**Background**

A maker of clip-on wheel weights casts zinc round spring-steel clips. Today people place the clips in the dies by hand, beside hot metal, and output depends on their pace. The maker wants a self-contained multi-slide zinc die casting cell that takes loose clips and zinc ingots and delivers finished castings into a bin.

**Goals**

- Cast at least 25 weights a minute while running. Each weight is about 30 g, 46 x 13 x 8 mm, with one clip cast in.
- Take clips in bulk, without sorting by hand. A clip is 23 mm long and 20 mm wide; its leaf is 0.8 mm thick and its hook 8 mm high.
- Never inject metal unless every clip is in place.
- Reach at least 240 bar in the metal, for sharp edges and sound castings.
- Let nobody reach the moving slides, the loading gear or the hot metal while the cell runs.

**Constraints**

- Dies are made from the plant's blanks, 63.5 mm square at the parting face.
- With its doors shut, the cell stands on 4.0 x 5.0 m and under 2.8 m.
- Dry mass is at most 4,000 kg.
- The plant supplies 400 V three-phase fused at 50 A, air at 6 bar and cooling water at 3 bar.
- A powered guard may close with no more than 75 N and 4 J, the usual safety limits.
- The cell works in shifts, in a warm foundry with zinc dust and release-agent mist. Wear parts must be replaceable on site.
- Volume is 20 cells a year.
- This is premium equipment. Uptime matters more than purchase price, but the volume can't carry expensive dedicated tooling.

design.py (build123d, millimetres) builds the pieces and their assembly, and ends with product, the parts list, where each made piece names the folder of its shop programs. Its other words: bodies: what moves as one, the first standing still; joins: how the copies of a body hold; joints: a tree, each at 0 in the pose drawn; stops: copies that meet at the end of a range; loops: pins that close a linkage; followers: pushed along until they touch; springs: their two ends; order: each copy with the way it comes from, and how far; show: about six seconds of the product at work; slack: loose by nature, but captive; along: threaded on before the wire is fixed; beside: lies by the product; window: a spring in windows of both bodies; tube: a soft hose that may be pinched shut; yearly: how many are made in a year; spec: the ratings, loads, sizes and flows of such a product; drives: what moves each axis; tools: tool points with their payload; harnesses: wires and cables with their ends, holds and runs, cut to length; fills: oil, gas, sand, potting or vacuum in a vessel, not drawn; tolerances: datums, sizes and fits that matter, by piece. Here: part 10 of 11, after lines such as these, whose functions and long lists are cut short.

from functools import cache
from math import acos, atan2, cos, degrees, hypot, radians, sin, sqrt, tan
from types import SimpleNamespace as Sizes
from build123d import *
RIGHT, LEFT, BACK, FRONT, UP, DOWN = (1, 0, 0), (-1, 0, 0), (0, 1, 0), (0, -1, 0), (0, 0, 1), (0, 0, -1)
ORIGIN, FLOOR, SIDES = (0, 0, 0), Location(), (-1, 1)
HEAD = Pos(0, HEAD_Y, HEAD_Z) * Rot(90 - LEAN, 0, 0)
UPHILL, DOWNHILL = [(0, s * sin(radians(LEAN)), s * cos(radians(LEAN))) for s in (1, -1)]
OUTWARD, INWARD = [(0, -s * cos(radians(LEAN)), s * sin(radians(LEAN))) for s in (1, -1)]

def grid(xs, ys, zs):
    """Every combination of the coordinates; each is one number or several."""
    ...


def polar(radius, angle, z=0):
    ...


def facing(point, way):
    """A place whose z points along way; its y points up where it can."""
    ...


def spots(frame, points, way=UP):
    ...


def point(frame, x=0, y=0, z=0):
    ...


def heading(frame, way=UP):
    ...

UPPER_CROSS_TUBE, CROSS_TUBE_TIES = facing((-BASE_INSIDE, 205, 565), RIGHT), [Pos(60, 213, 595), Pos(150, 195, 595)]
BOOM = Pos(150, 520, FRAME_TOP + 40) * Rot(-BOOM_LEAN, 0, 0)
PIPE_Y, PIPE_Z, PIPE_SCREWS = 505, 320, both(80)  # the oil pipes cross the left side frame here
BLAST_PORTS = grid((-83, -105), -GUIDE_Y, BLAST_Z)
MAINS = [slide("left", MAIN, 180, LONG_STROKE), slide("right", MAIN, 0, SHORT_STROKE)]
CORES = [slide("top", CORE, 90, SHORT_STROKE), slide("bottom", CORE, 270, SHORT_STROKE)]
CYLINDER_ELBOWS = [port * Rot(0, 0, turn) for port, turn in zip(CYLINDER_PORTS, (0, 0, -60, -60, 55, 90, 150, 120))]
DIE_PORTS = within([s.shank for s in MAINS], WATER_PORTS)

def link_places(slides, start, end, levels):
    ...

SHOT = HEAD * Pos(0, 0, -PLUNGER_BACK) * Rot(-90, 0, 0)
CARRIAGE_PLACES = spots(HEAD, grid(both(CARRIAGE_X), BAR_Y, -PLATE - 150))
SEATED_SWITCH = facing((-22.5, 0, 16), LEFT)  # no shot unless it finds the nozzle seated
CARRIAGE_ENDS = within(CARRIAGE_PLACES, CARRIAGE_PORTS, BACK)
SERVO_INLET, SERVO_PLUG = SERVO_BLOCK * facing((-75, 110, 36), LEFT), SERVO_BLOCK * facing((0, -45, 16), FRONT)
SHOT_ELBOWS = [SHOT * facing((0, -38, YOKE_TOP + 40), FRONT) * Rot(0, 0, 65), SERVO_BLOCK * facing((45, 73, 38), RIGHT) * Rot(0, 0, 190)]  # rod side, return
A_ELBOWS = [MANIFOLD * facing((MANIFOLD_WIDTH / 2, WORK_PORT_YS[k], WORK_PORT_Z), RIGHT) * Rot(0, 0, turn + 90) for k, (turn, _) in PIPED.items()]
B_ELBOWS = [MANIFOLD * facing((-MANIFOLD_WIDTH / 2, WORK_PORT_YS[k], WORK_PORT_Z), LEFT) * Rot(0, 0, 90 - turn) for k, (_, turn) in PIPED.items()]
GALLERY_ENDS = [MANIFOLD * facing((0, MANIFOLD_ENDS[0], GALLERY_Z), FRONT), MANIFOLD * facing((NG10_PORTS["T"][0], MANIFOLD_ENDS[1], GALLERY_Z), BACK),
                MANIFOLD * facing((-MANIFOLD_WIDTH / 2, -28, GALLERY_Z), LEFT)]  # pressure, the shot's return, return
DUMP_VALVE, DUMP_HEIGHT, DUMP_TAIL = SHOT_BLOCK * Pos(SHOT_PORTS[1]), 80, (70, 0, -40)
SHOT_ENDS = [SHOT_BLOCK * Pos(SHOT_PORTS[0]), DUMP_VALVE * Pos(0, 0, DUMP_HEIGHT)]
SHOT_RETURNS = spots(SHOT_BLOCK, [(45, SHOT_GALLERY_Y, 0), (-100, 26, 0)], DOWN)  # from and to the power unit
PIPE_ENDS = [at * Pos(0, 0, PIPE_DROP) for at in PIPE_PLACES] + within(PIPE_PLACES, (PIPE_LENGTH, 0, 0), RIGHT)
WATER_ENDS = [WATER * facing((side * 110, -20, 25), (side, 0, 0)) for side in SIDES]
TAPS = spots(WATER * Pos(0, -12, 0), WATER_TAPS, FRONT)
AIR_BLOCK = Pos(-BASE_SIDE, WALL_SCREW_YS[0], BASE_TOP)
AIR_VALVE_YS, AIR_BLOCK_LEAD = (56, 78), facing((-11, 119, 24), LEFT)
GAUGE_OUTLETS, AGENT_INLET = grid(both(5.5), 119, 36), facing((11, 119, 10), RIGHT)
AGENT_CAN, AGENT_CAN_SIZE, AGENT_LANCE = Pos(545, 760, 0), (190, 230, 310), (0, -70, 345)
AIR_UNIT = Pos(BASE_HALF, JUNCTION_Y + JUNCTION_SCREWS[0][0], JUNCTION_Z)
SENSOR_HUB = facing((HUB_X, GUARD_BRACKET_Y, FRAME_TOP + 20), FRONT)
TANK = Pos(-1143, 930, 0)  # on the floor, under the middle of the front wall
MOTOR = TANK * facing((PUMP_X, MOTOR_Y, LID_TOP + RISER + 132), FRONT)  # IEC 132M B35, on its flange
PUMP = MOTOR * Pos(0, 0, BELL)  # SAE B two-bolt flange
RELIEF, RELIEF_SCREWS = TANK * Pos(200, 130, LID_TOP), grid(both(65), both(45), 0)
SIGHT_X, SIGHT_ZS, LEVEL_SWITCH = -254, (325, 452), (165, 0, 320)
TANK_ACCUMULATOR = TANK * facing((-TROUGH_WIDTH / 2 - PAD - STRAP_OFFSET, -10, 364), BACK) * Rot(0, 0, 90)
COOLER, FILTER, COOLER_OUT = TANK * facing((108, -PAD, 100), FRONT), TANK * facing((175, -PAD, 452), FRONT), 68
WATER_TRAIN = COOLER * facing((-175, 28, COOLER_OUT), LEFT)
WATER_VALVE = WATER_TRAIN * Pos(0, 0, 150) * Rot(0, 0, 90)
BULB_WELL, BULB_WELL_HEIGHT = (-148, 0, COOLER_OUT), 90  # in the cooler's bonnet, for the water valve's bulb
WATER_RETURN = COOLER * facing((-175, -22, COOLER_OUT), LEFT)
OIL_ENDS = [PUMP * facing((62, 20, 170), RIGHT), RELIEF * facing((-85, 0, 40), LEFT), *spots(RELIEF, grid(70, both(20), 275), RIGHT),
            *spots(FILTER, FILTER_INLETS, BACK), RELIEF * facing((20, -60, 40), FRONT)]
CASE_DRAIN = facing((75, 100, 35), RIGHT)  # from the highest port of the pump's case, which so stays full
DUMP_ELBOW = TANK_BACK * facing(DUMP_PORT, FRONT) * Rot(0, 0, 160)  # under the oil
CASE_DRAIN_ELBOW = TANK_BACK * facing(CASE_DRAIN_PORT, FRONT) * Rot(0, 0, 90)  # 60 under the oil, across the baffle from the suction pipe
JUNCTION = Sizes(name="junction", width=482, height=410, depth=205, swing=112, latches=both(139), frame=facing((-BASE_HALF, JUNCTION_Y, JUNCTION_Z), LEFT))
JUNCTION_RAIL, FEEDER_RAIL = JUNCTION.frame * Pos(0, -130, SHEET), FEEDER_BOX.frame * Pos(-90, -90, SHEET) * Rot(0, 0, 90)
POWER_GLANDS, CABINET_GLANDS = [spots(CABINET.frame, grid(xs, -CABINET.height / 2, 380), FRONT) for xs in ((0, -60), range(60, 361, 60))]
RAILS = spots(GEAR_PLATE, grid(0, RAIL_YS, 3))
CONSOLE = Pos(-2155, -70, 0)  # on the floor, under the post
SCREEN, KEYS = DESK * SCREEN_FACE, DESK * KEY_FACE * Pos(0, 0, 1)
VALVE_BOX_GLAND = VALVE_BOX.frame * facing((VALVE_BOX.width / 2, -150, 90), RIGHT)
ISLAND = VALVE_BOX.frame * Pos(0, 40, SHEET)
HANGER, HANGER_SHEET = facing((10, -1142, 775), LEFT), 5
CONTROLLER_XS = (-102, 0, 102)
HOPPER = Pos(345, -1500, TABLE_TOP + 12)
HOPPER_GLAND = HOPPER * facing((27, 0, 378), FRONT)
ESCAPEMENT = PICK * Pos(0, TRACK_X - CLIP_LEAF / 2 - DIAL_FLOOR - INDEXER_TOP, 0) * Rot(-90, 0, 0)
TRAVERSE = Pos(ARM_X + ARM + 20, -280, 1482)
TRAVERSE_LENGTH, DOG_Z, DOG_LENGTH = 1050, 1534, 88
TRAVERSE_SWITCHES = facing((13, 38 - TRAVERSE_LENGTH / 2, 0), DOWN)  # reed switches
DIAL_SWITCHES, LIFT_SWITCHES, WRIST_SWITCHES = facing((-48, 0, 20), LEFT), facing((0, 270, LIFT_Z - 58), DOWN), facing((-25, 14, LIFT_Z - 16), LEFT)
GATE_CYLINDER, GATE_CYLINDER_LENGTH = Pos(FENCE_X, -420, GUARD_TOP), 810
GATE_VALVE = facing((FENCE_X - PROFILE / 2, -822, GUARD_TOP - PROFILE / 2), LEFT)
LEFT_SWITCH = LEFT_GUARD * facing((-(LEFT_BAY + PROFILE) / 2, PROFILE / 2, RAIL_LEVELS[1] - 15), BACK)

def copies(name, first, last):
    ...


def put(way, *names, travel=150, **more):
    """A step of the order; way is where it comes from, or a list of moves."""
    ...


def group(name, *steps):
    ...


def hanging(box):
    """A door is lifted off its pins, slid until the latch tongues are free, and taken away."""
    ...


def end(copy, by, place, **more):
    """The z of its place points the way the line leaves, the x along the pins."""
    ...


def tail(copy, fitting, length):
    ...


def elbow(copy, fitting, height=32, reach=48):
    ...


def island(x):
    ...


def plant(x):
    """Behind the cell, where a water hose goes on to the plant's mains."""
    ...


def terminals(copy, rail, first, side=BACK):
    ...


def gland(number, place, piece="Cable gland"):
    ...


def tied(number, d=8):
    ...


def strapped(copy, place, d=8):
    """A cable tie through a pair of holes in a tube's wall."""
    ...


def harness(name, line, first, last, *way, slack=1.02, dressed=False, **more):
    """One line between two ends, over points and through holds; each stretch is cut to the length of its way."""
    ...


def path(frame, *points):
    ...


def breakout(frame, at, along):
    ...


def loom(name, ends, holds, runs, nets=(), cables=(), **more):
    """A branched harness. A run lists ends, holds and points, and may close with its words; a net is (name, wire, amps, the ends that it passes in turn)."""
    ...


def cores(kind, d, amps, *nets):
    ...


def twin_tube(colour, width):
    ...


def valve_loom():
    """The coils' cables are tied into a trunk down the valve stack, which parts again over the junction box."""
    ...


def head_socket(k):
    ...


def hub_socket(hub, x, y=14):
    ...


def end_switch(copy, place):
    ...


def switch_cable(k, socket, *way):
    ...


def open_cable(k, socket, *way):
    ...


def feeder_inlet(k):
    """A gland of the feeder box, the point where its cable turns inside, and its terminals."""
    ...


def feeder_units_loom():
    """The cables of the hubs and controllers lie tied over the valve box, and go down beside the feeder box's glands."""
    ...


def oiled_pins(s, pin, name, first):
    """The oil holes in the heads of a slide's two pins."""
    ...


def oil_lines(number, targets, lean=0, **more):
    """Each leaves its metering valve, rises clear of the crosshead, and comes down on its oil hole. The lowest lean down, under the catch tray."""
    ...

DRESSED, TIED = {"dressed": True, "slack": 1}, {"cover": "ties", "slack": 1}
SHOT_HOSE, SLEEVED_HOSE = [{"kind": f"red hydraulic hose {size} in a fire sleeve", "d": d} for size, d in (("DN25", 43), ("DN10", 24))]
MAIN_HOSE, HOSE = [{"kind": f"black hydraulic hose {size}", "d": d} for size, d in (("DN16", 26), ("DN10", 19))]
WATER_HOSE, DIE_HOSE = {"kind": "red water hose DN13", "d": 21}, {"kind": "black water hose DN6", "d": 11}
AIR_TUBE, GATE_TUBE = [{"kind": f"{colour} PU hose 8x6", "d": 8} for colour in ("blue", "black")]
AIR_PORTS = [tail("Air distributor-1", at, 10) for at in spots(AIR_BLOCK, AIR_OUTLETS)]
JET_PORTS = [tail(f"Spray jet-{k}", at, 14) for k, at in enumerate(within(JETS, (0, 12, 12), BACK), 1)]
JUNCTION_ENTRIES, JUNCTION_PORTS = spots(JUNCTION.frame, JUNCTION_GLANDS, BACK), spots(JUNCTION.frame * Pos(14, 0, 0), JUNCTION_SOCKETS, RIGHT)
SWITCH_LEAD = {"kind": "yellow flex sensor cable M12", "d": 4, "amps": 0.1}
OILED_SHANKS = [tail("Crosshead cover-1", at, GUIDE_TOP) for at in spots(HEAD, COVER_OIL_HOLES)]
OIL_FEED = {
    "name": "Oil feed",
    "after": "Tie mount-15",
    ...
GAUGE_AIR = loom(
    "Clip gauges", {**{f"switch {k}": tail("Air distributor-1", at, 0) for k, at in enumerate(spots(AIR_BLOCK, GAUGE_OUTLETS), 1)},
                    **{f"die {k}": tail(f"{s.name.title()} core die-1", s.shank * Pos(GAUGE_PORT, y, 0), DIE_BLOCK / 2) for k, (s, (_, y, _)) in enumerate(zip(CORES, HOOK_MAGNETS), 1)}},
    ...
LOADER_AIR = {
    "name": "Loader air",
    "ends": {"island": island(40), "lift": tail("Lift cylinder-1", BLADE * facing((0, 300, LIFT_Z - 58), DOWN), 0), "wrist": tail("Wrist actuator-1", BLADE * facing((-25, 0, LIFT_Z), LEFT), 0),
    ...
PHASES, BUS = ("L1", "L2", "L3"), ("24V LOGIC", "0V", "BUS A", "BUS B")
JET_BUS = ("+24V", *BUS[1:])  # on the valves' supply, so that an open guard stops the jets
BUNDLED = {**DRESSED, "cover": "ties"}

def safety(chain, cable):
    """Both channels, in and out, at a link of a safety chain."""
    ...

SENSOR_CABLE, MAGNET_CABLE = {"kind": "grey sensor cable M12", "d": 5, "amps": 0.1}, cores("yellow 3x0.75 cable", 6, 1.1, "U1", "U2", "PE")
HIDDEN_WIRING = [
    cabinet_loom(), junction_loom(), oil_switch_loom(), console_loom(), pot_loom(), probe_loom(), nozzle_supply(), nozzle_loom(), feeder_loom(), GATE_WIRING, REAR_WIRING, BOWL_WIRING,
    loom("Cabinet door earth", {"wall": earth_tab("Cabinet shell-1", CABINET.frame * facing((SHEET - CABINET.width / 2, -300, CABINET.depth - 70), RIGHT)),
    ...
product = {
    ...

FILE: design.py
    # Supplies: mains 3 x 400 V 45.5 A, fused at 50 A by the plant, through the main switch in the heater box; 230 V from the transformers on the cabinet (14 A heaters, 8.6 A controls
    # and feeder); 24 V 20 A from the power supply; oil at 73 bar, 51 l/min, from the pump; air at 6 bar from the air unit; water from the plant.
    # Pump motor, 14.5 A: breaker 1 and contactor 1, cable Pump motor. Pot heaters, 21 A: breaker 2, contactor 2, heater relays 1 to 3, harness Pot heaters.
    # Nozzle and gooseneck heaters, 14 A: breaker 3, contactor 3, heater transformer, breaker 5, heater relays 4 and 5, cable Nozzle supply, lead box, harness Nozzle heaters.
    # Bath, nozzle and gooseneck thermocouples: controller. Chamber and nozzle body thermocouples: temperature limiter, which drops contactors 2 and 3.
    # Servo valve, and through it the shot's position and pressure transducers: controller, cables Servo valve and Shot transducers.
    # Valve coils, 1.5 A each: interface board in the junction box, harness Valves. Slides shut, slides open and nozzle seated: sensor hub, cable Slide sensors. Oil level and filter: interface board.
    # Spray and blow-off valves and the clips' back-pressure switches: machine bus, cable Jet valves.
    # The three stop buttons: safety relay 1, which drops pump, gate valve, oil valves, jets and valve island. The switches of gate, left guard and rear door: safety relay 2, which drops oil valves, jets and island.
    # Panel PC and buttons: harness Console, cable Console data. 24 V branches: breakers 7 and 8.
    # Bowl, track and tray vibrators: feeder controllers 1 to 3, harness Feeder units. Traverse, lift, wrist and dial: valve island; their end switches: feeder hubs. Gate: gate valve, harness Gate.
    # Cooler, power supply and feeder: breaker 4, control transformer and breaker 6, cable Feeder supply. Beacon: controller. Fan: 24 V in the feeder box.
    "harnesses": [
        # Oil to the injection unit
        harness("Shot pressure", SHOT_HOSE, tail("Large hose end-2", SHOT_ENDS[0], 70), tail("Large hose end-1", SERVO_INLET, 70),
                (-725, 990, 1700), (-665, 1000, 1920), (-530, 1020, 2055), (-345, 1045, 2095), slack=1, after="Large hose end-2"),
        harness("Shot rod side", SHOT_HOSE, tail("Large hose end-3", SHOT_ENDS[1], 70), elbow("Large hose elbow-1", SHOT_ELBOWS[0], 66, 90),
                (-660, 980, 1700), (-625, 940, 1940), (-485, 890, 2115), (-260, 850, 2190), (-60, 810, 2130), (60, 815, 2005)),
        harness("Shot dump", {"kind": "black hydraulic hose DN25", "d": 35}, tail("Dump valve-1", DUMP_VALVE * facing(DUMP_TAIL, DOWN), 0), elbow("Large hose elbow-3", DUMP_ELBOW, 66, 90),
                (-590, 1020, 1120), (-560, 1260, 790), (-530, 1600, 520), (-560, 1800, 400), (-660, 1900, 335), slack=1.01),
        harness("Shot return", SLEEVED_HOSE, tail("Medium hose end-2", GALLERY_ENDS[1], 70), elbow("Large hose elbow-2", SHOT_ELBOWS[1], 66, 90),
                (-590, 580, 1870), (-430, 660, 1980), (-205, 740, 2035), (45, 830, 2055)),
        harness("Right carriage forward", SLEEVED_HOSE, elbow("Cylinder elbow-9", A_ELBOWS[0]), tail("Small hose end-3", CARRIAGE_ENDS[2], 45),
                (-650, 455, 1810), (-500, 540, 1935), (-300, 630, 1965), (-100, 700, 1935), (60, 700, 1700), (230, 630, 1540)),
        harness("Right carriage back", HOSE, elbow("Cylinder elbow-15", B_ELBOWS[0]), tail("Small hose end-4", CARRIAGE_ENDS[3], 45),
                (-540, 560, 1625), (-475, 515, 1560), (-375, 515, 1500), (-150, 520, 1570), (170, 500, 1560)),
        harness("Left carriage back", SLEEVED_HOSE, elbow("Cylinder elbow-10", A_ELBOWS[1]), tail("Small hose end-2", CARRIAGE_ENDS[1], 45),
                (-500, 470, 1500), (-375, 512, 1485), (-290, 495, 1470)),
        harness("Left carriage forward", SLEEVED_HOSE, elbow("Cylinder elbow-16", B_ELBOWS[1]), tail("Small hose end-1", CARRIAGE_ENDS[0], 45),
                (-500, 575, 1495), (-375, 552, 1485), (-290, 575, 1460)),
        # Oil to the slides
        harness("Top slide shut", HOSE, elbow("Cylinder elbow-11", A_ELBOWS[2]), elbow("Cylinder elbow-6", CYLINDER_ELBOWS[5]),
                (-500, 470, 1430), (-375, 520, 1425), (-240, 535, 1500), tied(12, 19), (-200, 600, 1945), (-135, 560, 2060), (-45, 490, 2095), (55, 390, 2025), (65, 320, 1845), slack=0.97),
        harness("Top slide open", HOSE, elbow("Cylinder elbow-17", B_ELBOWS[2]), elbow("Cylinder elbow-5", CYLINDER_ELBOWS[4]),
                (-500, 570, 1425), (-375, 548, 1420), (-170, 560, 1460), tied(13, 19), (-140, 600, 1930), (-85, 560, 2050), (5, 490, 2085), (110, 400, 2010), (105, 320, 1795)),
        harness("Left slide open", HOSE, elbow("Cylinder elbow-12", A_ELBOWS[3]), elbow("Cylinder elbow-1", CYLINDER_ELBOWS[0]),
                (-540, 370, 1385), (-490, 280, 1400)),
        harness("Left slide shut", HOSE, elbow("Cylinder elbow-18", B_ELBOWS[3]), elbow("Cylinder elbow-2", CYLINDER_ELBOWS[1]),
                (-560, 560, 1330), (-545, 440, 1315), (-590, 350, 1380), (-620, 265, 1395)),
        harness("Right slide feed shut", HOSE, elbow("Cylinder elbow-13", A_ELBOWS[4]), tail("Pipe union-4", PIPE_ENDS[3], 60),
                (-590, 430, 1020)),
        harness("Right slide feed open", HOSE, elbow("Cylinder elbow-19", B_ELBOWS[4]), tail("Pipe union-3", PIPE_ENDS[2], 60),
                (-590, 610, 1030), (-600, 550, 910)),
        harness("Bottom slide feed open", HOSE, elbow("Cylinder elbow-14", A_ELBOWS[5]), tail("Pipe union-2", PIPE_ENDS[1], 60),
                (-683, 418, 915), (-667, 492, 815), slack=1.015),
        harness("Bottom slide feed shut", HOSE, elbow("Cylinder elbow-20", B_ELBOWS[5]), tail("Pipe union-1", PIPE_ENDS[0], 60),
                (-715, 560, 860)),
        harness("Right slide open", HOSE, elbow("Cylinder elbow-3", CYLINDER_ELBOWS[2]), tail("Pipe union-7", PIPE_ENDS[6], 60),
                (340, 160, 1150), (285, 125, 900), (275, 110, 480), (230, 150, 330), (130, 320, 305), (90, 450, 325), slack=1),
        harness("Right slide shut", HOSE, elbow("Cylinder elbow-4", CYLINDER_ELBOWS[3]), tail("Pipe union-8", PIPE_ENDS[7], 60),
                (430, 160, 1130), (315, 125, 960), (305, 100, 480), (280, 140, 325), (180, 320, 305), (135, 450, 350), slack=1),
        harness("Bottom slide open", HOSE, elbow("Cylinder elbow-7", CYLINDER_ELBOWS[6]), tail("Pipe union-6", PIPE_ENDS[5], 60),
                (170, 90, 885), (185, 60, 730), (135, 60, 520), (45, 100, 350), (10, 300, 305), (20, 440, 305)),
        harness("Bottom slide shut", HOSE, elbow("Cylinder elbow-8", CYLINDER_ELBOWS[7]), tail("Pipe union-5", PIPE_ENDS[4], 60),
                (105, 70, 720), (85, 50, 540), (-5, 90, 355), (-30, 300, 285), (-20, 440, 275)),
        # Oil at the power unit
        harness("Pump delivery", MAIN_HOSE, tail("Medium hose end-8", OIL_ENDS[0], 70), tail("Medium hose end-9", OIL_ENDS[1], 70),
                (-1010, 1040, 760), (-1020, 1190, 720), (-1130, 1240, 600), (-1200, 1140, 535)),
        harness("Case drain", MAIN_HOSE, tail("Pump-1", PUMP * CASE_DRAIN, 0), elbow("Large hose elbow-4", CASE_DRAIN_ELBOW, 66, 90),
                (-1050, 1160, 825), (-990, 1290, 815), (-975, 1650, 740), (-968, 1870, 610), slack=1),
        harness("Motion pressure", MAIN_HOSE, tail("Medium hose end-10", OIL_ENDS[2], 70), tail("Medium hose end-1", GALLERY_ENDS[0], 70),
                (-700, 1005, 750), (-665, 870, 715), (-660, 700, 705), (-658, 555, 770)),
        harness("Injection pressure", MAIN_HOSE, tail("Medium hose end-11", OIL_ENDS[3], 70), tail("Medium hose end-4", SHOT_RETURNS[0], 70),
                (-690, 1075, 800), (-690, 1020, 960)),
        harness("Injection return", MAIN_HOSE, tail("Medium hose end-5", SHOT_RETURNS[1], 70), tail("Medium hose end-13", OIL_ENDS[5], 70),
                (-865, 985, 980), (-935, 880, 820), (-965, 850, 700)),
        harness("Motion return", MAIN_HOSE, tail("Medium hose end-3", GALLERY_ENDS[2], 70), tail("Medium hose end-12", OIL_ENDS[4], 70),
                (-720, 760, 980), (-880, 810, 920), (-1000, 840, 780)),
        harness("Accumulator line", MAIN_HOSE, tail("Accumulator elbow-1", TANK_ACCUMULATOR * facing((0, 0, -32), BACK), 85), tail("Medium hose end-14", OIL_ENDS[6], 70),
                (-1330, 830, 390), (-1170, 730, 465), (-1030, 680, 515), (-925, 780, 530), slack=1.03),
        # Cooling water
        loom("Left die water", {**{f"tap {k}": tail(f"Water tap-{k}", TAPS[k - 1], 75) for k in (1, 3)}, **{f"die {k}": tail(f"Die nipple-{k}", DIE_PORTS[k - 1], 30) for k in (1, 2)}},
             {"low": breakout(FLOOR, (-520, 1100, 330), (0, -1, 1)), "top": tied(14, 19)},
             [["tap 1", (-470, 1310, 200), (-520, 1200, 220), "low"], ["tap 3", (-475, 1230, 215), (-520, 1170, 250), "low"],
              ["low", (-470, 830, 800), (-480, 640, 1330), (-375, 535, 1452), (-140, 585, 1530), "top", TIED],
              ["top", (-115, 600, 1905), (-50, 560, 2005), (15, 450, 2005), (25, 330, 1890), (-75, 215, 1560), (-85, 125, 1380), (-72, 140, 1295), "die 1", {"slack": 1.05}],
              ["top", (-105, 600, 1905), (-20, 560, 1990), (15, 450, 1990), (5, 330, 1875), (-95, 205, 1560), (-115, 105, 1370), (-85, 120, 1270), "die 2", {"slack": 1.05}]],
             cables=[("tap 1", "die 1", DIE_HOSE), ("tap 3", "die 2", DIE_HOSE)]),
        harness("Right die flow", DIE_HOSE, tail("Water tap-2", TAPS[1], 75), tail("Die nipple-3", DIE_PORTS[2], 30),
                (-465, 1220, 180), (-470, 1100, 70), (-300, 1020, 60), (0, 700, 430), (100, 380, 490), (110, 300, 600), (110, 200, 660), (130, 140, 780), (190, 115, 1000), (170, 110, 1170), (75, 135, 1250)),
        harness("Right die return", DIE_HOSE, tail("Water tap-4", TAPS[3], 75), tail("Die nipple-4", DIE_PORTS[3], 30),
                (-465, 1150, 180), (-470, 1050, 70), (-300, 980, 60), (25, 700, 430), (125, 380, 490), (135, 300, 600), (135, 200, 660), (160, 150, 780), (225, 125, 1000), (205, 110, 1200), (85, 130, 1285)),
        harness("Die water flow", WATER_HOSE, tail("Water tee-1", WATER_TRAIN * facing((0, 0, 290), (0, -1, 1)), 85), tail("Medium hose end-6", WATER_ENDS[0], 70),
                (-1640, 890, 25), (-1600, 1100, 16), (-1100, 1300, 14), (-620, 1600, 110), (-460, 1570, 330)),
        harness("Plant water", WATER_HOSE, tail("Water tee-1", WATER_TRAIN, 370), plant(-1080),
                (-1660, 880, 115), (-1640, 1050, 40), (-1520, 1400, 14), (-1480, 1870, 14), (-1370, 2080, 14), (-1150, 2600, 14), slack=1),
        harness("Cooler drain", WATER_HOSE, tail("Water outlet-1", WATER_RETURN * facing((0, 0, 38), (2, -1, 3)), 80), plant(-1110),
                (-1420, 850, 14), (-1560, 880, 14), (-1590, 1060, 14), (-1510, 1880, 14), (-1400, 2090, 14), (-1180, 2600, 14), slack=0.965),
        harness("Die water drain", {**WATER_HOSE, "kind": "black water hose DN13"}, tail("Medium hose end-7", WATER_ENDS[1], 70), plant(-1050),
                (-480, 990, 350), (-560, 980, 130), (-720, 1150, 50), (-750, 1500, 40), (-760, 1900, 14), (-1000, 2400, 14), slack=1.0),
        # Air
        harness("Capillary", {"kind": "brown copper capillary", "d": 3}, end("Water valve-1", "lead", WATER_VALVE * facing((0, 80, 55), BACK)),
                end("Oil cooler-1", "lead", COOLER * facing(BULB_WELL, BACK) * Pos(0, 0, BULB_WELL_HEIGHT)),
                *[point(TANK * facing((SIGHT_X, 2 * k - 84, 285), FRONT), *polar(52, -45 * k)) for k in range(3, 25)], point(COOLER * Pos(BULB_WELL), -15, BULB_WELL_HEIGHT + 70), slack=1.01, dressed=True),
        loom("Jet air and release agent", {"air": tail("Air unit-1", AIR_UNIT * facing((72, -28, 50), BACK), 0), "valves": tail("Air distributor-1", AIR_BLOCK * facing((23, 50, 7), RIGHT), 0),
                                           "can": tail("Release agent can-1", AGENT_CAN * Pos(AGENT_LANCE), 0), "pump": tail("Air distributor-1", AIR_BLOCK * AGENT_INLET, 10)},
             {"window": breakout(FLOOR, (430, PIPE_Y, 365), LEFT), "tube": strapped("Upper cross tube-1", CROSS_TUBE_TIES[0], 12), "fork": breakout(FLOOR, (-180, 200, 625), LEFT)},
             [["air", (497, 230, 450), (495, 450, 385), "window"], ["can", (540, 665, 420), (520, 570, 410), (485, 515, 370), "window"],
              ["window", (335, PIPE_Y, 368), (285, 450, 430), (280, 330, 540), (250, 225, 615), "tube", "fork", TIED], ["fork", (-280, 155, 685), "valves"], ["fork", (-285, 215, 690), "pump"]],
             cables=[("air", "valves", AIR_TUBE), ("can", "pump", {"kind": "blue PU hose 4x2.5", "d": 4})]),
        harness("Jet valves", cores("grey 4x0.34 cable", 5, 0.3, *JET_BUS), end("Air distributor-1", "lead", AIR_BLOCK * AIR_BLOCK_LEAD), end("Panel socket-4", "M12 4", JUNCTION_PORTS[3], keyed="marked"),
                (-418, 205, 710), (-424, 100, 700), (-428, -45, 690), (-470, -150, 540), (-535, -140, 435)),
        GAUGE_AIR,
        harness("Upper jet", AIR_TUBE, AIR_PORTS[2], JET_PORTS[0],
                (-530, 130, 975), (-640, 150, 1145), (-650, 160, 1330), (-480, 230, 1510), (-290, 260, 1620), (-110, 255, 1580), slack=0.9),
        *[harness(f"Blow-off {k}", AIR_TUBE, AIR_PORTS[2 + k], tail(f"Die nipple-{4 + k}", at, 30), (-330, 110 + 25 * k, 790), point(at, -40, 20, 150), after="Air distributor-1")
          for k, at in enumerate(spots(HEAD, BLAST_PORTS, FRONT), 1)],
        harness("Left jet", AIR_TUBE, AIR_PORTS[1], JET_PORTS[1],
                (-245, 110, 880)),
        harness("Right jet", AIR_TUBE, AIR_PORTS[0], JET_PORTS[2],
                (-335, 40, 765), (-190, 30, 840), (20, 60, 870), (95, 140, 970), after="Air distributor-1"),
        # Lubricant to the toggles and shanks
        OIL_FEED,
        *oil_lines(1, [OILED_SHANKS[0], *oiled_pins(MAINS[0], "rear", "Main end pin", 1), *oiled_pins(MAINS[0], "knee", "Main knee pin", 1), *oiled_pins(MAINS[0], "front", "Main end pin", 5)]),
        *oil_lines(2, [OILED_SHANKS[1], *oiled_pins(MAINS[1], "rear", "Main end pin", 3), *oiled_pins(MAINS[1], "knee", "Main knee pin", 3), *oiled_pins(MAINS[1], "front", "Main end pin", 7)], after="Screw M5x30-22"),
        *oil_lines(3, [OILED_SHANKS[2], *oiled_pins(CORES[1], "rear", "Core end pin", 3), *oiled_pins(CORES[1], "knee", "Core knee pin", 3)], lean=1, after="Screw M5x30-22"),
        *oil_lines(4, [OILED_SHANKS[3], *oiled_pins(CORES[0], "rear", "Core end pin", 1), *oiled_pins(CORES[0], "knee", "Core knee pin", 1)]),
        harness("Traverse air", twin_tube("red", 12), island(-60), tail("Traverse cylinder-1", TRAVERSE * facing((0, 18 - TRAVERSE_LENGTH / 2, 0), DOWN), 0),
                (120, -1050, 500), (135, -800, 800), (130, -790, 1000), after="Shock absorber-1"),
        harness("Dial air", twin_tube("blue", 8), island(-20), tail("Escapement indexer-1", ESCAPEMENT * facing((0, 35, 20), BACK), 0),
                (110, -1060, 520), (60, -640, 780), (0, -540, 1100)),
        harness("Gate shut", GATE_TUBE, tail("Gate valve-1", GATE_VALVE * facing((30, 218, -16), BACK), 0), tail("Gate cylinder-1", GATE_CYLINDER * facing((-20, -320, 20), LEFT), 0),
                (860, -825, 2460), (840, -765, 2500), (810, -720, 2430), (790, -715, 2230)),
        harness("Gate open", GATE_TUBE, tail("Gate valve-1", GATE_VALVE * facing((58, 218, -16), BACK), 0), tail("Gate cylinder-1", GATE_CYLINDER * facing((-20, -295, 20), LEFT), 0),
                (860, -875, 2450), (840, -800, 2510), (820, -710, 2460), (800, -690, 2255)),
        # Current
        harness("Pump motor", cores("black 4x4 cable", 11, 14.5, "U", "V", "W", "PE"), end("Pump motor-1", "lead", MOTOR * facing((-160, 0, -290), DOWN)), terminals("Terminal strip-3", RAILS[2] * Pos(170, 0, 0), 2, FRONT),
                (-1390, 1800, 700), (-1120, 2080, 680), gland(1, POWER_GLANDS[0], "Power gland"), (-1045, 2200, 1010), (-1020, 2420, 1075)),
        harness("Slide sensors", cores("grey 4x0.5 cable", 8, 0.2, *BUS), end("Sensor hub-1", "lead", SENSOR_HUB * facing((-60, 0, 11), LEFT)), terminals("Terminal strip-1", JUNCTION_RAIL, 31),
                (-300, 400, 1715), (-400, 390, 1650), tied(6), tied(7), (-430, 230, 790), gland(11, JUNCTION_ENTRIES[10]), (-452, 160, 430)),
        loom("Guard interlock", {"guard": end("Gate switch-1", "lead", LEFT_SWITCH * facing((0, 44, 7), BACK)), "box": end("Panel socket-3", "M12 4", JUNCTION_PORTS[2])},
             {f"tie {k}": tied(k, 9.5) for k in (2, 3, 4, 5, 8, 9)},
             [["guard", (-2538, 405, 2162), (-2533, 356, 2162), (-2500, 349, 2128), "tie 2", {**BUNDLED, "slack": 0.93}], ["tie 2", "tie 3", "tie 4", BUNDLED],
              ["tie 4", (-1300, 352, 2100), (-1155, 360, 2005), (-755, 380, 1955), (-420, 390, 1925), "tie 5", {**TIED, "slack": 0.99}],
              ["tie 5", (-380, 394, 1685), (-412, 400, 1660), (-412, 465, 1620), "tie 8", "tie 9", BUNDLED],
              ["tie 9", (-440, 200, 760), (-445, -40, 700), (-450, -150, 540), "box", {"slack": 1.005, "cover": "ties"}]],
             cables=[("guard", "box", cores("grey 2x0.5 cable", 5.5, 0.1, *nets)) for nets in (safety("G", "bus")[:2], safety("G", "bus")[2:])]),
        harness("Console data", {"kind": "black Cat6", "d": 8}, end("Panel PC-1", "RJ45", SCREEN * facing((18, -138, -25), FRONT)), end("Controller-1", "RJ45", RAILS[1] * Pos(60, 0, 80), fitted_in_place=True),
                *path(CONSOLE, (10, 0, 950), (10, 0, 800), (10, 0, 220), (10, 0, 80)), (-2110, 60, 6), (-1960, 560, 6), (-1710, 730, 6), (-1250, 733, 6), (-915, 773, 6), (-760, 900, 6), (-775, 1850, 6), (-920, 2050, 10), (-1000, 2150, 120), (-991, 2130, 500), gland(15, CABINET_GLANDS[0]), (-991, 2200, 1400), slack=0.985),
        harness("Valve supply", cores("black 3x1.5 cable", 9, 8, "+24V", "0V", "PE"), terminals("Terminal strip-3", RAILS[2] * Pos(170, 0, 0), 16, FRONT), terminals("Terminal strip-1", JUNCTION_RAIL, 36),
                (-930, 2420, 1075), (-931, 2200, 1010), gland(16, CABINET_GLANDS[1]), (-930, 2130, 300), (-820, 2030, 10), (-660, 1600, 6), (-600, 1100, 6), (-540, 850, 10), (-495, 600, 300), (-485, 560, 740), (-480, 250, 800), gland(12, JUNCTION_ENTRIES[11]), (-452, 130, 430)),
        harness("Machine bus", cores("black 8x0.5 cable", 9, 0.2, *BUS, *safety("G", "bus")), terminals("Terminal strip-3", RAILS[2] * Pos(170, 0, 0), 26, FRONT), terminals("Terminal strip-1", JUNCTION_RAIL, 43),
                (-870, 2420, 1075), (-871, 2200, 1010), gland(17, CABINET_GLANDS[2]), (-870, 2130, 300), (-780, 2030, 10), (-620, 1600, 6), (-560, 1100, 6), (-500, 850, 10), (-475, 590, 300), (-465, 545, 740), (-455, 220, 810), gland(13, JUNCTION_ENTRIES[12]), (-452, 95, 430), slack=1),
        harness("Oil level", {"kind": "yellow sensor cable M12", "d": 7, "amps": 0.1}, end("Panel socket-1", "M12 4", JUNCTION_PORTS[0]), end("Level switch-1", "lead", TANK * facing(LEVEL_SWITCH, FRONT) * Pos(-20, 70, 40)),
                (-480, -125, 540), (-490, -90, 250), (-520, 100, 130), (-470, 450, 190), tied(10), (-520, 780, 250), (-800, 760, 330), (-990, 790, 380)),
        harness("Filter switch", {"kind": "yellow sensor cable M12", "d": 7, "amps": 0.1}, end("Panel socket-2", "M12 4", JUNCTION_PORTS[1]), end("Pressure filter-1", "lead", RELIEF * facing((20, -43, 275), FRONT)),
                (-490, -115, 510), (-500, -80, 260), (-500, 100, 160), (-490, 450, 200), tied(11), (-470, 800, 350), (-560, 850, 600), (-800, 930, 760)),
        harness("Tray vibrator", cores("yellow 3x0.75 cable", 8, 0.3, "U1", "U2", "PE"), end("Tray vibrator-1", "lead", HOPPER * facing((27, 25, 378), FRONT)), end("Feeder controller-3", "screw", HANGER * facing((CONTROLLER_XS[2] + 20, -52, 30), FRONT)),
                gland(21, HOPPER_GLAND), (372, -1555, 1285), tied(1), (345, -1520, 975), (200, -1520, 950), (90, -1380, 975), (70, -1330, 900), (50, -1340, 680), (-20, -1300, 665), slack=1.01),
        valve_loom(),
        *HIDDEN_WIRING,
        switch_cable(0, 0, (-440, 20, 185), (-400, 200, 150), (-300, 420, 110), (-150, 470, 130)),
        switch_cable(1, 3, (440, 60, 160), (380, 240, 60), (200, 420, 40), (60, 500, 60), (-20, 510, 130)),
        switch_cable(2, 2, (-55, 290, 140), (-100, 400, 125)),
        switch_cable(3, 1, (-10, -310, 170), (-130, -310, 185), (-230, -170, 170), (-260, 100, 200), (-190, 380, 150)),
        open_cable(0, 8, (-580, 140, 60), (-440, 290, 70), (-300, 435, 95), (-175, 500, 135)),
        open_cable(1, 9, (596, -95, 55), (590, -90, 0), (560, 30, 0), (450, 210, 35), (250, 400, 30), (90, 510, 50), (5, 530, 135)),
        open_cable(2, 7, (75, 392, 62), (90, 450, 55), (55, 525, 75), (-15, 540, 140)),
        open_cable(3, 5, (-110, -375, 90), (-210, -290, 150), (-248, -170, 172), (-278, 100, 205), (-210, 385, 160), (-125, 490, 150)),
        harness("Valve island", cores("black 5x0.5 cable", 8, 0.5, *BUS, "+24V AIR"), end("Valve island-1", "lead", ISLAND * facing((100, -30, 15), RIGHT)), feeder_inlet(0)[2],
                point(ISLAND, 140, -40, 30), point(ISLAND, 145, -180, 85), gland(22, VALVE_BOX_GLAND), (-110, -1390, 275), (-165, -1415, 290), (-145, -1448, 305), *feeder_inlet(0)[:2]),
        feeder_units_loom(),
        LOADER_AIR,
        harness("Traverse switches", SWITCH_LEAD, end_switch("Traverse cylinder-1", TRAVERSE * TRAVERSE_SWITCHES), hub_socket(1, -11),
                (135, -776, 1000), (135, -776, 870), (60, -755, 835), (-90, -780, 820), after="Shock absorber-1"),
        harness("Dial switches", SWITCH_LEAD, end_switch("Escapement indexer-1", ESCAPEMENT * DIAL_SWITCHES), hub_socket(2, 33),
                (-150, -620, 1200), (-195, -660, 1090)),
        harness("Nozzle seated", SENSOR_CABLE, end_switch("Carriage cylinder-1", CARRIAGE_PLACES[0] * SEATED_SWITCH), head_socket(4),
                (-335, 590, 1345), (-325, 630, 1440), (-320, 660, 1600), (-250, 600, 1770), (-190, 420, 1790), (-150, 315, 1760)),
    ],
    "order": [
        put(UP, *copies("Foot plate", 1, 4)),
        put(UP, *copies("Base post", 1, 4)),
        put(LEFT, "Base rail-1", "Base rail-2"),
        put(RIGHT, "Base rail-3", "Base rail-4"),
        put(UP, "Inner skin-1", "Inner skin-2"),
        put(UP, "Low cross tube-1", "Low cross tube-2"),
        put(UP, *copies("Square cross tube", 1, 3)),
        put(UP, "Upper cross tube-1"),
        put(UP, "Base cap-1", "Base cap-2"),
        put(LEFT, "Outer skin-1"),
        put(RIGHT, "Outer skin-2"),
        put(UP, "Pedestal tube-1"),
        put(UP, "Pedestal pad-1", "Pedestal pad-2"),
        put(UP, "Pedestal cap-1", "Pedestal cap-2"),
        put(DOWN, *copies("Machine foot", 1, 4)),
        put(UP, *copies("Nut M16", 1, 4)),
        group("furnace",
            put(UP, "Furnace floor-1"),
            put(UP, "Furnace side-1", "Furnace side-2"),
            put(BACK, "Floor lining-1"),
            put(BACK, "Side lining-1", "Side lining-2"),
            put(UP, "End lining-1", "End lining-2"),
            put(BACK, "Roof lining-1", travel=800),
            put(FRONT, "Furnace end-1"),
            put(BACK, "Furnace end-2"),
            put(UP, "Furnace deck-1"),
            put(UP, "Screw M6x16-12"),
            put(UP, *copies("Screw M6x16", 1, 4)),
            put(UP, *copies("Insulating pad", 1, 4)),
            put(UP, "Melt pot-1"),
            put(UP, *copies("Screw M10x35", 1, 4)),
            put(UP, "Probe bridge-1"),
            put(UP, "Screw M6x16-5", "Screw M6x16-6"),
            put(BACK, *copies("Pot heater", 1, 6), "Pot thermocouple-2", travel=800),
            put(UP, "Pot thermocouple-1"),
            group("pot lid",
                put(UP, "Pot lid-1"),
            ),
            put(UP, "@pot lid"),
        ),
        put(UP, "@furnace"),
        put(UP, *copies("Screw M10x25", 1, 4)),
        group("upper frame",
            put(UP, "Frame sole-1", "Frame sole-2"),
            put(UP, "Frame cheek-1", "Frame cheek-2"),
            put(UP, "Rear post-1", "Rear post-2"),
            put(UP, "Frame rail-1", "Frame rail-2"),
            put(UP, "Frame cross tube-1"),
            put(UP, "Bar bridge-1"),
            put(BACK, "Hinge pin half-11", "Hinge pin half-12"),
            put(UP, "Hose boom-1"),
            put(UP, "Guard bracket-1", "Guard bracket-2"),
        ),
        put(UP, "@upper frame"),
        put([(0, 0, 50), (-200, 0, 0)], *copies("Screw M12x35", 1, 3)),
        put([(0, 0, 50), (200, 0, 0)], *copies("Screw M12x35", 4, 6)),

        put(heading(BOOM * Pos(0, -25, 70), FRONT), "Wiring duct-1"),
        put(heading(spots(BOOM, grid(0, -27, (120, 420)), FRONT)[0]), "Screw M5x12-1"),
        put(heading(spots(BOOM, grid(0, -27, (120, 420)), FRONT)[1]), "Screw M5x12-2"),
        put(FRONT, "Machine plate-1"),
        put(OUTWARD, *copies("Screw M16x80", 1, 8)),
        put(INWARD, "Carriage cylinder-1", "Carriage rod-1"),
        put(INWARD, "Carriage cylinder-2", "Carriage rod-2"),
        put(INWARD, *copies("Screw M8x25", 1, 8)),
        put(UPHILL, *copies("Small hose end", 1, 4), travel=30),
        group("gooseneck",
            put(UP, "Gooseneck-1"),
            put(OUTWARD, "Channel plug-1"),
            put(DOWNHILL, "Channel plug-2"),
            put(UPHILL, "Shot sleeve-1"),
            put(UPHILL, "Gooseneck heater-1", "Gooseneck heater-2"),
            put(UPHILL, *copies("Insulating pad", 5, 8)),
            put(UPHILL, "Saddle-1"),
            put(OUTWARD, "Heater lead box-1"),
            put(OUTWARD, "Screw M5x30-33", "Screw M5x30-34"),
            put(OUTWARD, "Saddle bush-1", "Saddle bush-2"),
            put(INWARD, "Saddle bush-3", "Saddle bush-4"),
            put(UPHILL, "Grease nipple-1", "Grease nipple-2"),
            put(UPHILL, *copies("Screw M16x80", 9, 12)),
        ),
        put([heading(SHOT, (0, 0, 400)), (0, 250, 0), (0, 0, 1000)], "@gooseneck"),
        put(INWARD, "Guide bar-1", "Guide bar-2"),
        put(INWARD, "Nut M10-1", "Nut M10-2"),
        group("nozzle",
            put(UP, "Nozzle body-1"),
            put(OUTWARD, "Nozzle heater-1", "Nozzle heater-2", travel=260),
            put(OUTWARD, "Nozzle tip-1"),
            put(OUTWARD, "Tip heater-1"),
        ),
        put(OUTWARD, "@nozzle"),
        group("plunger",
            put(UP, "Plunger-1"),
            put(DOWNHILL, "Plunger ring-1"),
            put(DOWNHILL, "Plunger ring-2"),
            put(DOWNHILL, "Plunger ring-3"),
            put(OUTWARD, "Plunger coupling-1"),
        ),
        put(UPHILL, "@plunger"),
        put(UPHILL, "Shot yoke-1"),
        put(UPHILL, *copies("Screw M16x80", 13, 16)),
        put(UPHILL, "Shot cylinder-1", "Shot rod-1"),
        put(UPHILL, *copies("Screw M12x35", 7, 10)),
        put(UPHILL, "O-ring-1"),
        put(UPHILL, "Servo block-1"),
        put(OUTWARD, "Large port plug-1"),
        put(UPHILL, *copies("Screw M10x45", 1, 4)),
        put(UPHILL, "Servo valve-1"),
        put(UPHILL, *copies("Screw M10x45", 5, 8), "Screw M6x40-1", "Screw M6x40-2"),
        put(LEFT, "Large hose end-1"),
        put(OUTWARD, "Large hose elbow-1"),
        put(RIGHT, "Large hose elbow-2"),
        put(OUTWARD, "Dowel pin-1", "Dowel pin-2"),
        put(OUTWARD, "Crosshead guide-1"),
        put(OUTWARD, *copies("Screw M12x60", 1, 4)),
        put(OUTWARD, *copies("Wear plate", 1, 4)),
        put(OUTWARD, *copies("Screw M4x10", 1, 8)),
        put(OUTWARD, "Main bracket-1", "Main bracket-2"),
        put(OUTWARD, *copies("Screw M12x35", 11, 18)),
        put(OUTWARD, "Core bracket-1", "Core bracket-2"),
        put(OUTWARD, *copies("Screw M10x35", 5, 12)),
        group("left slide",
            put(OUTWARD, "Main tail block-1"),
            put(OUTWARD, "Link bush-1", "Link bush-2"),
            put(LEFT, "Main cylinder-1", "Main cylinder rod-1"),
            put(RIGHT, *copies("Screw M8x50", 1, 4)),
            put(RIGHT, "Main rod yoke-1"),
            put(heading(link_places(MAINS, "rear", "knee", [0])[0], BACK), "Main rear link-1"),
            put(heading(link_places(MAINS, "rear", "knee", [0])[1], FRONT), "Main rear link-2"),
            put(OUTWARD, "Main end pin-1", "Main end pin-2"),
            put(RIGHT, "E-clip 12-1", "E-clip 12-2"),
            group("bushed link 1", put(OUTWARD, "Main front link-1"), put(OUTWARD, "Link bush-3", "Link bush-5")),
            put(heading(link_places(MAINS, "knee", "front", [0])[0], RIGHT), "@bushed link 1"),
            group("bushed link 2", put(OUTWARD, "Main front link-2"), put(OUTWARD, "Link bush-4", "Link bush-6")),
            put(heading(link_places(MAINS, "knee", "front", [0])[1], RIGHT), "@bushed link 2"),
            put(INWARD, "Main drive link-1", "Main drive link-3"),
            put(OUTWARD, "Main drive link-2", "Main drive link-4"),
            put(OUTWARD, "Main knee pin-1", "Main knee pin-2"),
            put(RIGHT, "E-clip 12-5", "E-clip 12-6"),
            put(OUTWARD, "Main yoke pin-1", "Main yoke pin-2"),
            put(RIGHT, "E-clip 8-1", "E-clip 8-2"),
            put(RIGHT, "Ejector shank-1"),
            put(OUTWARD, "Main end pin-5", "Main end pin-6"),
            put(RIGHT, "E-clip 12-9", "E-clip 12-10"),
            put(DOWNHILL, "Ejector plate-1"),
            put(OUTWARD, "Dowel pin-3"),
            put(UPHILL, "Ejector spring-1"),
            put(DOWNHILL, "Ejector spring-2"),
            put(RIGHT, *copies("Ejector pin", 1, 3)),
            put(RIGHT, "Ejector die-1"),
            put(OUTWARD, "Screw M8x40-1", "Screw M8x40-2"),
        ),
        put(LEFT, "@left slide"),
        group("right slide",
            put(OUTWARD, "Main tail block-2"),
            put(OUTWARD, "Link bush-7", "Link bush-8"),
            put(RIGHT, "Main cylinder-2", "Main cylinder rod-2"),
            put(LEFT, *copies("Screw M8x50", 5, 8)),
            put(LEFT, "Main rod yoke-2"),
            put(heading(link_places(MAINS, "rear", "knee", [0])[2], BACK), "Main rear link-3"),
            put(heading(link_places(MAINS, "rear", "knee", [0])[3], FRONT), "Main rear link-4"),
            put(OUTWARD, "Main end pin-3", "Main end pin-4"),
            put(LEFT, "E-clip 12-3", "E-clip 12-4"),
            group("bushed link 3", put(OUTWARD, "Main front link-3"), put(OUTWARD, "Link bush-9", "Link bush-11")),
            put(heading(link_places(MAINS, "knee", "front", [0])[2], RIGHT), "@bushed link 3"),
            group("bushed link 4", put(OUTWARD, "Main front link-4"), put(OUTWARD, "Link bush-10", "Link bush-12")),
            put(heading(link_places(MAINS, "knee", "front", [0])[3], RIGHT), "@bushed link 4"),
            put(INWARD, "Main drive link-5", "Main drive link-7"),
            put(OUTWARD, "Main drive link-6", "Main drive link-8"),
            put(OUTWARD, "Main knee pin-3", "Main knee pin-4"),
            put(LEFT, "E-clip 12-7", "E-clip 12-8"),
            put(OUTWARD, "Main yoke pin-3", "Main yoke pin-4"),
            put(LEFT, "E-clip 8-3", "E-clip 8-4"),
            put(LEFT, "Plain shank-1"),
            put(OUTWARD, "Main end pin-7", "Main end pin-8"),
            put(LEFT, "E-clip 12-11", "E-clip 12-12"),
            put(LEFT, "Cover die-1"),
            put(OUTWARD, "Screw M8x40-3", "Screw M8x40-4"),
        ),
        put(RIGHT, "@right slide"),
        put(OUTWARD, "Main shim-1", "Main shim-2"),
        put(LEFT, *copies("Screw M12x60", 5, 8)),
        put(RIGHT, *copies("Screw M12x60", 9, 12)),
        group("top slide",
            put(OUTWARD, "Core tail block-1"),
            put(UPHILL, "Core cylinder-1", "Core cylinder rod-1"),
            put(DOWNHILL, *copies("Screw M5x30", 1, 4)),
            put(DOWNHILL, "Core rod yoke-1"),
            put(heading(link_places(CORES, "rear", "knee", [0])[0], BACK), "Core rear link-1"),
            put(heading(link_places(CORES, "rear", "knee", [0])[1], FRONT), "Core rear link-2"),
            put(OUTWARD, "Core end pin-1", "Core end pin-2"),
            put(DOWNHILL, "E-clip 8-5", "E-clip 8-6"),
            put(heading(link_places(CORES, "knee", "front", [0])[0], RIGHT), "Core front link-1"),
            put(heading(link_places(CORES, "knee", "front", [0])[1], RIGHT), "Core front link-2"),
            put(INWARD, "Core drive link-1", "Core drive link-3"),
            put(OUTWARD, "Core drive link-2", "Core drive link-4"),
            put(OUTWARD, "Core knee pin-1", "Core knee pin-2"),
            put(DOWNHILL, "E-clip 8-9", "E-clip 8-10"),
            put(OUTWARD, "Core yoke pin-1", "Core yoke pin-2"),
            put(DOWNHILL, "E-clip 5-1", "E-clip 5-2"),
            put(DOWNHILL, "Core shank-1"),
            put(OUTWARD, "Core end pin-5", "Core end pin-6"),
            put(DOWNHILL, "E-clip 8-13", "E-clip 8-14"),
            group("top die",
                put(UP, "Top core die-1"),
                put(DOWNHILL, "Clip magnet-5"),
            ),
            put(DOWNHILL, "@top die"),
            put(OUTWARD, "Screw M8x40-5", "Screw M8x40-6"),
        ),
        put(UPHILL, "@top slide"),
        group("bottom slide",
            put(OUTWARD, "Core tail block-2"),
            put(DOWNHILL, "Core cylinder-2", "Core cylinder rod-2"),
            put(UPHILL, *copies("Screw M5x30", 5, 8)),
            put(UPHILL, "Core rod yoke-2"),
            put(heading(link_places(CORES, "rear", "knee", [0])[2], BACK), "Core rear link-3"),
            put(heading(link_places(CORES, "rear", "knee", [0])[3], FRONT), "Core rear link-4"),
            put(OUTWARD, "Core end pin-3", "Core end pin-4"),
            put(UPHILL, "E-clip 8-7", "E-clip 8-8"),
            put(heading(link_places(CORES, "knee", "front", [0])[2], RIGHT), "Core front link-3"),
            put(heading(link_places(CORES, "knee", "front", [0])[3], RIGHT), "Core front link-4"),
            put(INWARD, "Core drive link-5", "Core drive link-7"),
            put(OUTWARD, "Core drive link-6", "Core drive link-8"),
            put(OUTWARD, "Core knee pin-3", "Core knee pin-4"),
            put(UPHILL, "E-clip 8-11", "E-clip 8-12"),
            put(OUTWARD, "Core yoke pin-3", "Core yoke pin-4"),
            put(UPHILL, "E-clip 5-3", "E-clip 5-4"),
            put(UPHILL, "Core shank-2"),
            put(OUTWARD, "Core end pin-7", "Core end pin-8"),
            put(UPHILL, "E-clip 8-15", "E-clip 8-16"),
            group("bottom die",
                put(UP, "Bottom core die-1"),
                put(UPHILL, "Clip magnet-6"),
            ),
            put(UPHILL, "@bottom die"),
            put(OUTWARD, "Screw M8x40-7", "Screw M8x40-8"),
        ),
        put(DOWNHILL, "@bottom slide"),
        put(OUTWARD, "Core shim-1", "Core shim-2"),
        put(UPHILL, *copies("Screw M10x45", 9, 12)),
        put(DOWNHILL, *copies("Screw M10x45", 13, 16)),
        put(OUTWARD, "Crosshead cover-1"),
        put(OUTWARD, *copies("Screw M8x25", 9, 16)),
        put(OUTWARD, "Reinforcing ring-1"),
        put(OUTWARD, *copies("Screw M10x25", 5, 12)),
        put(LEFT, "Ejector stop screw-1"),
        put(OUTWARD, "Rating plate-2", "Rating plate-3", travel=30),
        put(LEFT, "Nut M10-3"),
        put(OUTWARD, "Main switch bridge-1", "Main switch bridge-2"),
        put(OUTWARD, "Core switch bridge-1", "Core switch bridge-2"),
        put(OUTWARD, *copies("Screw M5x12", 3, 10)),
        put(OUTWARD, *copies("Slide switch", 1, 4)),
        put(OUTWARD, *copies("Die nipple", 1, 4)),
        put(DOWNHILL, "Die nipple-5", "Die nipple-6", travel=20),
        put(OUTWARD, *copies("Cylinder elbow", 1, 8)),
        put(OUTWARD, *copies("Oil distributor", 1, 4)),
        put(OUTWARD, *copies("Screw M5x30", 9, 16)),
        put(OUTWARD, *copies("Spray jet", 1, 3)),
        put(OUTWARD, *copies("Screw M5x30", 17, 22)),
        put(RIGHT, "Gate switch-3", travel=40),
        put(RIGHT, "Screw M6x25-17", "Screw M6x25-18", travel=40),
        put(LEFT, "Side shield-1"),
        put(LEFT, *copies("Screw M8x16", 29, 31)),
        put(RIGHT, "Side shield-2"),
        put(RIGHT, *copies("Screw M8x16", 32, 34)),
        put(LEFT, "Stop button-3"),
        put(RIGHT, "Panel nut-28"),
        put(LEFT, "Manifold arm-1", "Manifold arm-2"),
        put(LEFT, *copies("Screw M10x35", 13, 16)),
        put(LEFT, "Motion manifold-1"),
        put(BACK, *copies("Screw M10x25", 13, 16)),
        put(BACK, "Port plug-1", "Port plug-2"),
        put(FRONT, "Port plug-3", "Port plug-4"),
        put(FRONT, *copies("Cylinder elbow", 9, 14)),
        put(BACK, *copies("Cylinder elbow", 15, 20)),
        put(LEFT, *copies("Reducing valve", 1, 6)),
        put(LEFT, *copies("Throttle valve", 1, 6)),
        put(LEFT, "Flow controller-1", "Flow controller-2"),
        put(LEFT, "Shot block arm-1"),
        put(LEFT, *copies("Screw M10x25", 17, 20)),
        put(LEFT, "Injection manifold-1"),
        put(RIGHT, "Large port plug-2", travel=30),
        put(BACK, *copies("Screw M10x25", 21, 24)),
        put(UP, "Dump valve-1"),
        put(UP, "Large hose end-2"),
        put(UP, "Large hose end-3"),
        put(LEFT, "Directional valve-1"),
        put(LEFT, "Directional valve-2"),
        put(LEFT, "Directional valve-3"),
        put(LEFT, "Directional valve-4"),
        put(LEFT, "Directional valve-5"),
        put(LEFT, "Directional valve-6"),
        put(LEFT, "Directional valve-7"),
        put(LEFT, "Directional valve-8"),
        put(LEFT, "Directional valve-9"),
        put(LEFT, "Directional valve-10"),
        put(LEFT, *copies("Stack bolt", 1, 32), travel=220),
        put(LEFT, *copies("Screw M6x40", 3, 10)),
        put(UP, "Accumulator-1"),
        put(UP, "Accumulator strap-1", travel=300),
        put(FRONT, "Screw M8x16-1", "Screw M8x16-2"),
        put(DOWN, "Medium hose end-1", "Medium hose end-4", "Medium hose end-5"),
        put(UP, "Medium hose end-2"),
        put(BACK, "Medium hose end-3"),
        put(UP, "Lubricator-1"),
        put(UP, "Screw M6x16-7", "Screw M6x16-8"),
        put(UP, *copies("Tie mount", 12, 15)),
        put(UP, "Gauge stem-1", "Gauge stem-2"),
        put(FRONT, "Pressure gauge-1"),
        put(FRONT, "Pressure gauge-2"),
        put(FRONT, "Pressure gauge-3"),
        put(FRONT, "Pressure gauge-4"),
        put(FRONT, "Pressure gauge-5"),
        put(FRONT, "Pressure gauge-6"),
        put(LEFT, "Pressure gauge-7"),
        put(FRONT, "Pressure gauge-8"),
        put(FRONT, "Port plug-5"),
        group("base pipes",
            put(UP, "Pipe plate-1"),
            *[put(LEFT, pipe) for pipe in copies("Base pipe", 1, 4)],
        ),
        put(LEFT, "@base pipes"),
        put(LEFT, "Screw M6x16-9", "Screw M6x16-10", travel=30),
        put(UP, *copies("Pipe union", 1, 4), travel=30),
        put(RIGHT, *copies("Pipe union", 5, 8), travel=30),
        put(LEFT, "Water manifold-1"),
        put(LEFT, "Screw M6x40-11", "Screw M6x40-12"),
        put(DOWN, *copies("Water tap", 1, 4)),
        put(BACK, "Medium hose end-6"),
        put(FRONT, "Medium hose end-7"),
        put(RIGHT, "Air unit-1"),
        put(RIGHT, "Screw M8x16-3", "Screw M8x16-4"),
        put(UP, "Air distributor-1"),
        put(UP, "Screw M8x25-17", "Screw M8x25-18"),
        put(FRONT, "Sensor hub-1"),
        put(FRONT, "Screw M5x30-23", "Screw M5x30-24"),
        group("chute",
            put(UP, "Chute wall-1"),
            put(UP, "Chute-1"),
            put(UP, "Chute-2"),
            put(LEFT, "Catch tray-1"),
        ),
        put([(0, -150, 0), (0, 0, 150)], "@chute"),
        put(UP, "Screw M8x16-5", "Screw M8x16-6"),
        put(UP, "Release agent can-1"),
        put(FRONT, "Parts bin-1"),
        group("power unit",
            put(UP, "Tank trough-1"),
            put(UP, "Tank baffle-1"),
            put(DOWN, "Cooler pipe-1"),
            put(FRONT, "Tank front-1"),
            put(BACK, "Tank back-1"),
            put(UP, "Tank lid-1"),
            put(LEFT, "Tank pad-1", "Tank pad-2"),
            put(FRONT, "Tank pad-3", "Tank pad-4"),
            put(UP, "Motor riser-1", "Motor riser-2"),
            put(BACK, "Large port plug-3", "Large hose elbow-3", "Large hose elbow-4"),
            group("suction line",
                put(UP, "Suction pipe-1"),
                put(UP, "Suction flange-1"),
                put(DOWN, "Suction strainer-1"),
            ),
            put(UP, "@suction line", travel=320),
            put(UP, *copies("Screw M8x25", 19, 22)),
            put(BACK, "Cleanout gasket-1"),
            put(BACK, "Cleanout cover-1"),
            put(BACK, *copies("Screw M8x16", 7, 12)),
            group("pump set",
                put(UP, "Pump motor-1", "Motor shaft-1"),
                put(FRONT, "Shaft coupling-1"),
                put(UP, "Hub screw-1", "Hub screw-2"),
                put(FRONT, "Bell housing-1"),
                put([(0, 36, 0), (300, 0, 0)], "Screw M12x35-19", "Screw M12x35-22"),
                put([(0, 36, 0), (-300, 0, 0)], "Screw M12x35-20", "Screw M12x35-21"),
                put(FRONT, "Pump-1", "Pump shaft-1"),
                put(FRONT, "Screw M12x35-23", "Screw M12x35-24"),
                put(LEFT, "Coupling cover-1"),
                put(LEFT, "Screw M6x16-11"),
            ),
            put(UP, "@pump set"),
            put(UP, *copies("Screw M10x35", 17, 20), travel=40),
            put(UP, "Filler breather-1", travel=20),
            put(UP, "O-ring-2"),
            put(UP, "Relief block-1"),
            put(LEFT, "Pump check valve-1", travel=40),
            put(UP, *copies("Screw M10x45", 17, 20)),
            put(FRONT, "Relief valve-1"),
            put(UP, "Pressure filter-1"),
            put(FRONT, "Sight gauge-1"),
            put(FRONT, "Screw M10x25-25", "Screw M10x25-26"),
            put(FRONT, "Level switch-1"),
            group("return line",
                put(UP, "Oil cooler-1"),
                put(UP, "Return pipe-1"),
                put(UP, "Return filter-1"),
            ),
            put(FRONT, "@return line"),
            put(FRONT, "Screw M8x25-23"),
            put([(0, -25.5, 0), (-50, 0, 0), (0, -200, 0)], "Screw M8x25-24"),
            put(FRONT, "Screw M8x25-25", "Screw M8x25-26"),
            put(RIGHT, "Medium hose end-8", "Medium hose end-10", "Medium hose end-11", travel=30),
            put(LEFT, "Medium hose end-9", travel=30),
            put(UP, "Medium hose end-12", "Medium hose end-13", travel=30),
            put(FRONT, "Medium hose end-14", travel=30),
            put(LEFT, "Water strainer-1"),
            put(LEFT, "Water outlet-1"),
            put(LEFT, "Water valve-1"),
            put(LEFT, "Water tee-1"),
            put(LEFT, "Accumulator strap-2", "Accumulator strap-3"),
            put(LEFT, *copies("Screw M8x16", 13, 16)),
            put(FRONT, "Accumulator-2", travel=400),
            put(FRONT, "Accumulator elbow-1"),
        ),
        put(LEFT, "@power unit"),
        group("junction box",
            put(LEFT, "Junction box-1"),
            put(LEFT, "Gland plate-1"),
            put(LEFT, "Gland plate-2", "Socket plate-1"),
            put(LEFT, "Junction box rim-1"),
            put(LEFT, "Hinge pin half-1", "Hinge pin half-2"),
            put(LEFT, "Short DIN rail-1"),
        ),
        put(LEFT, "@junction box"),
        put(LEFT, "Terminal strip-1"),
        put(LEFT, *copies("Screw M8x16", 17, 20)),
        put(LEFT, *copies("Board standoff", 1, 4)),
        put(LEFT, "Interface board-1"),
        put(LEFT, *copies("Screw M3x6", 1, 4)),
        put(UP, *copies("Cable gland", 1, 14), travel=30),
        put(FRONT, *copies("Panel socket", 1, 8)),
        group("junction door",
            put(UP, "Junction door-1"),
            put(RIGHT, "Hinge socket half-1", "Hinge socket half-2"),
            put(RIGHT, "Junction seal-1"),
            put(LEFT, "Latch housing-1", "Latch housing-2"),
            put(RIGHT, "Panel nut-1", "Panel nut-2"),
            put(RIGHT, "Latch cam-1", "Latch cam-2"),
        ),
        put(hanging(JUNCTION), "@junction door"),
        group("cabinet stand",
            put(UP, *copies("Stand leg", 1, 4)),
            put(LEFT, "Stand rail-1", "Stand rail-2"),
            put(RIGHT, "Stand rail-3", "Stand rail-4"),
            put(FRONT, "Stand rail-5"),
            put(BACK, "Stand rail-6"),
            put(DOWN, *copies("Leg plug", 1, 4)),
            put(DOWN, *copies("Small foot", 1, 4)),
        ),
        put(BACK, "@cabinet stand"),
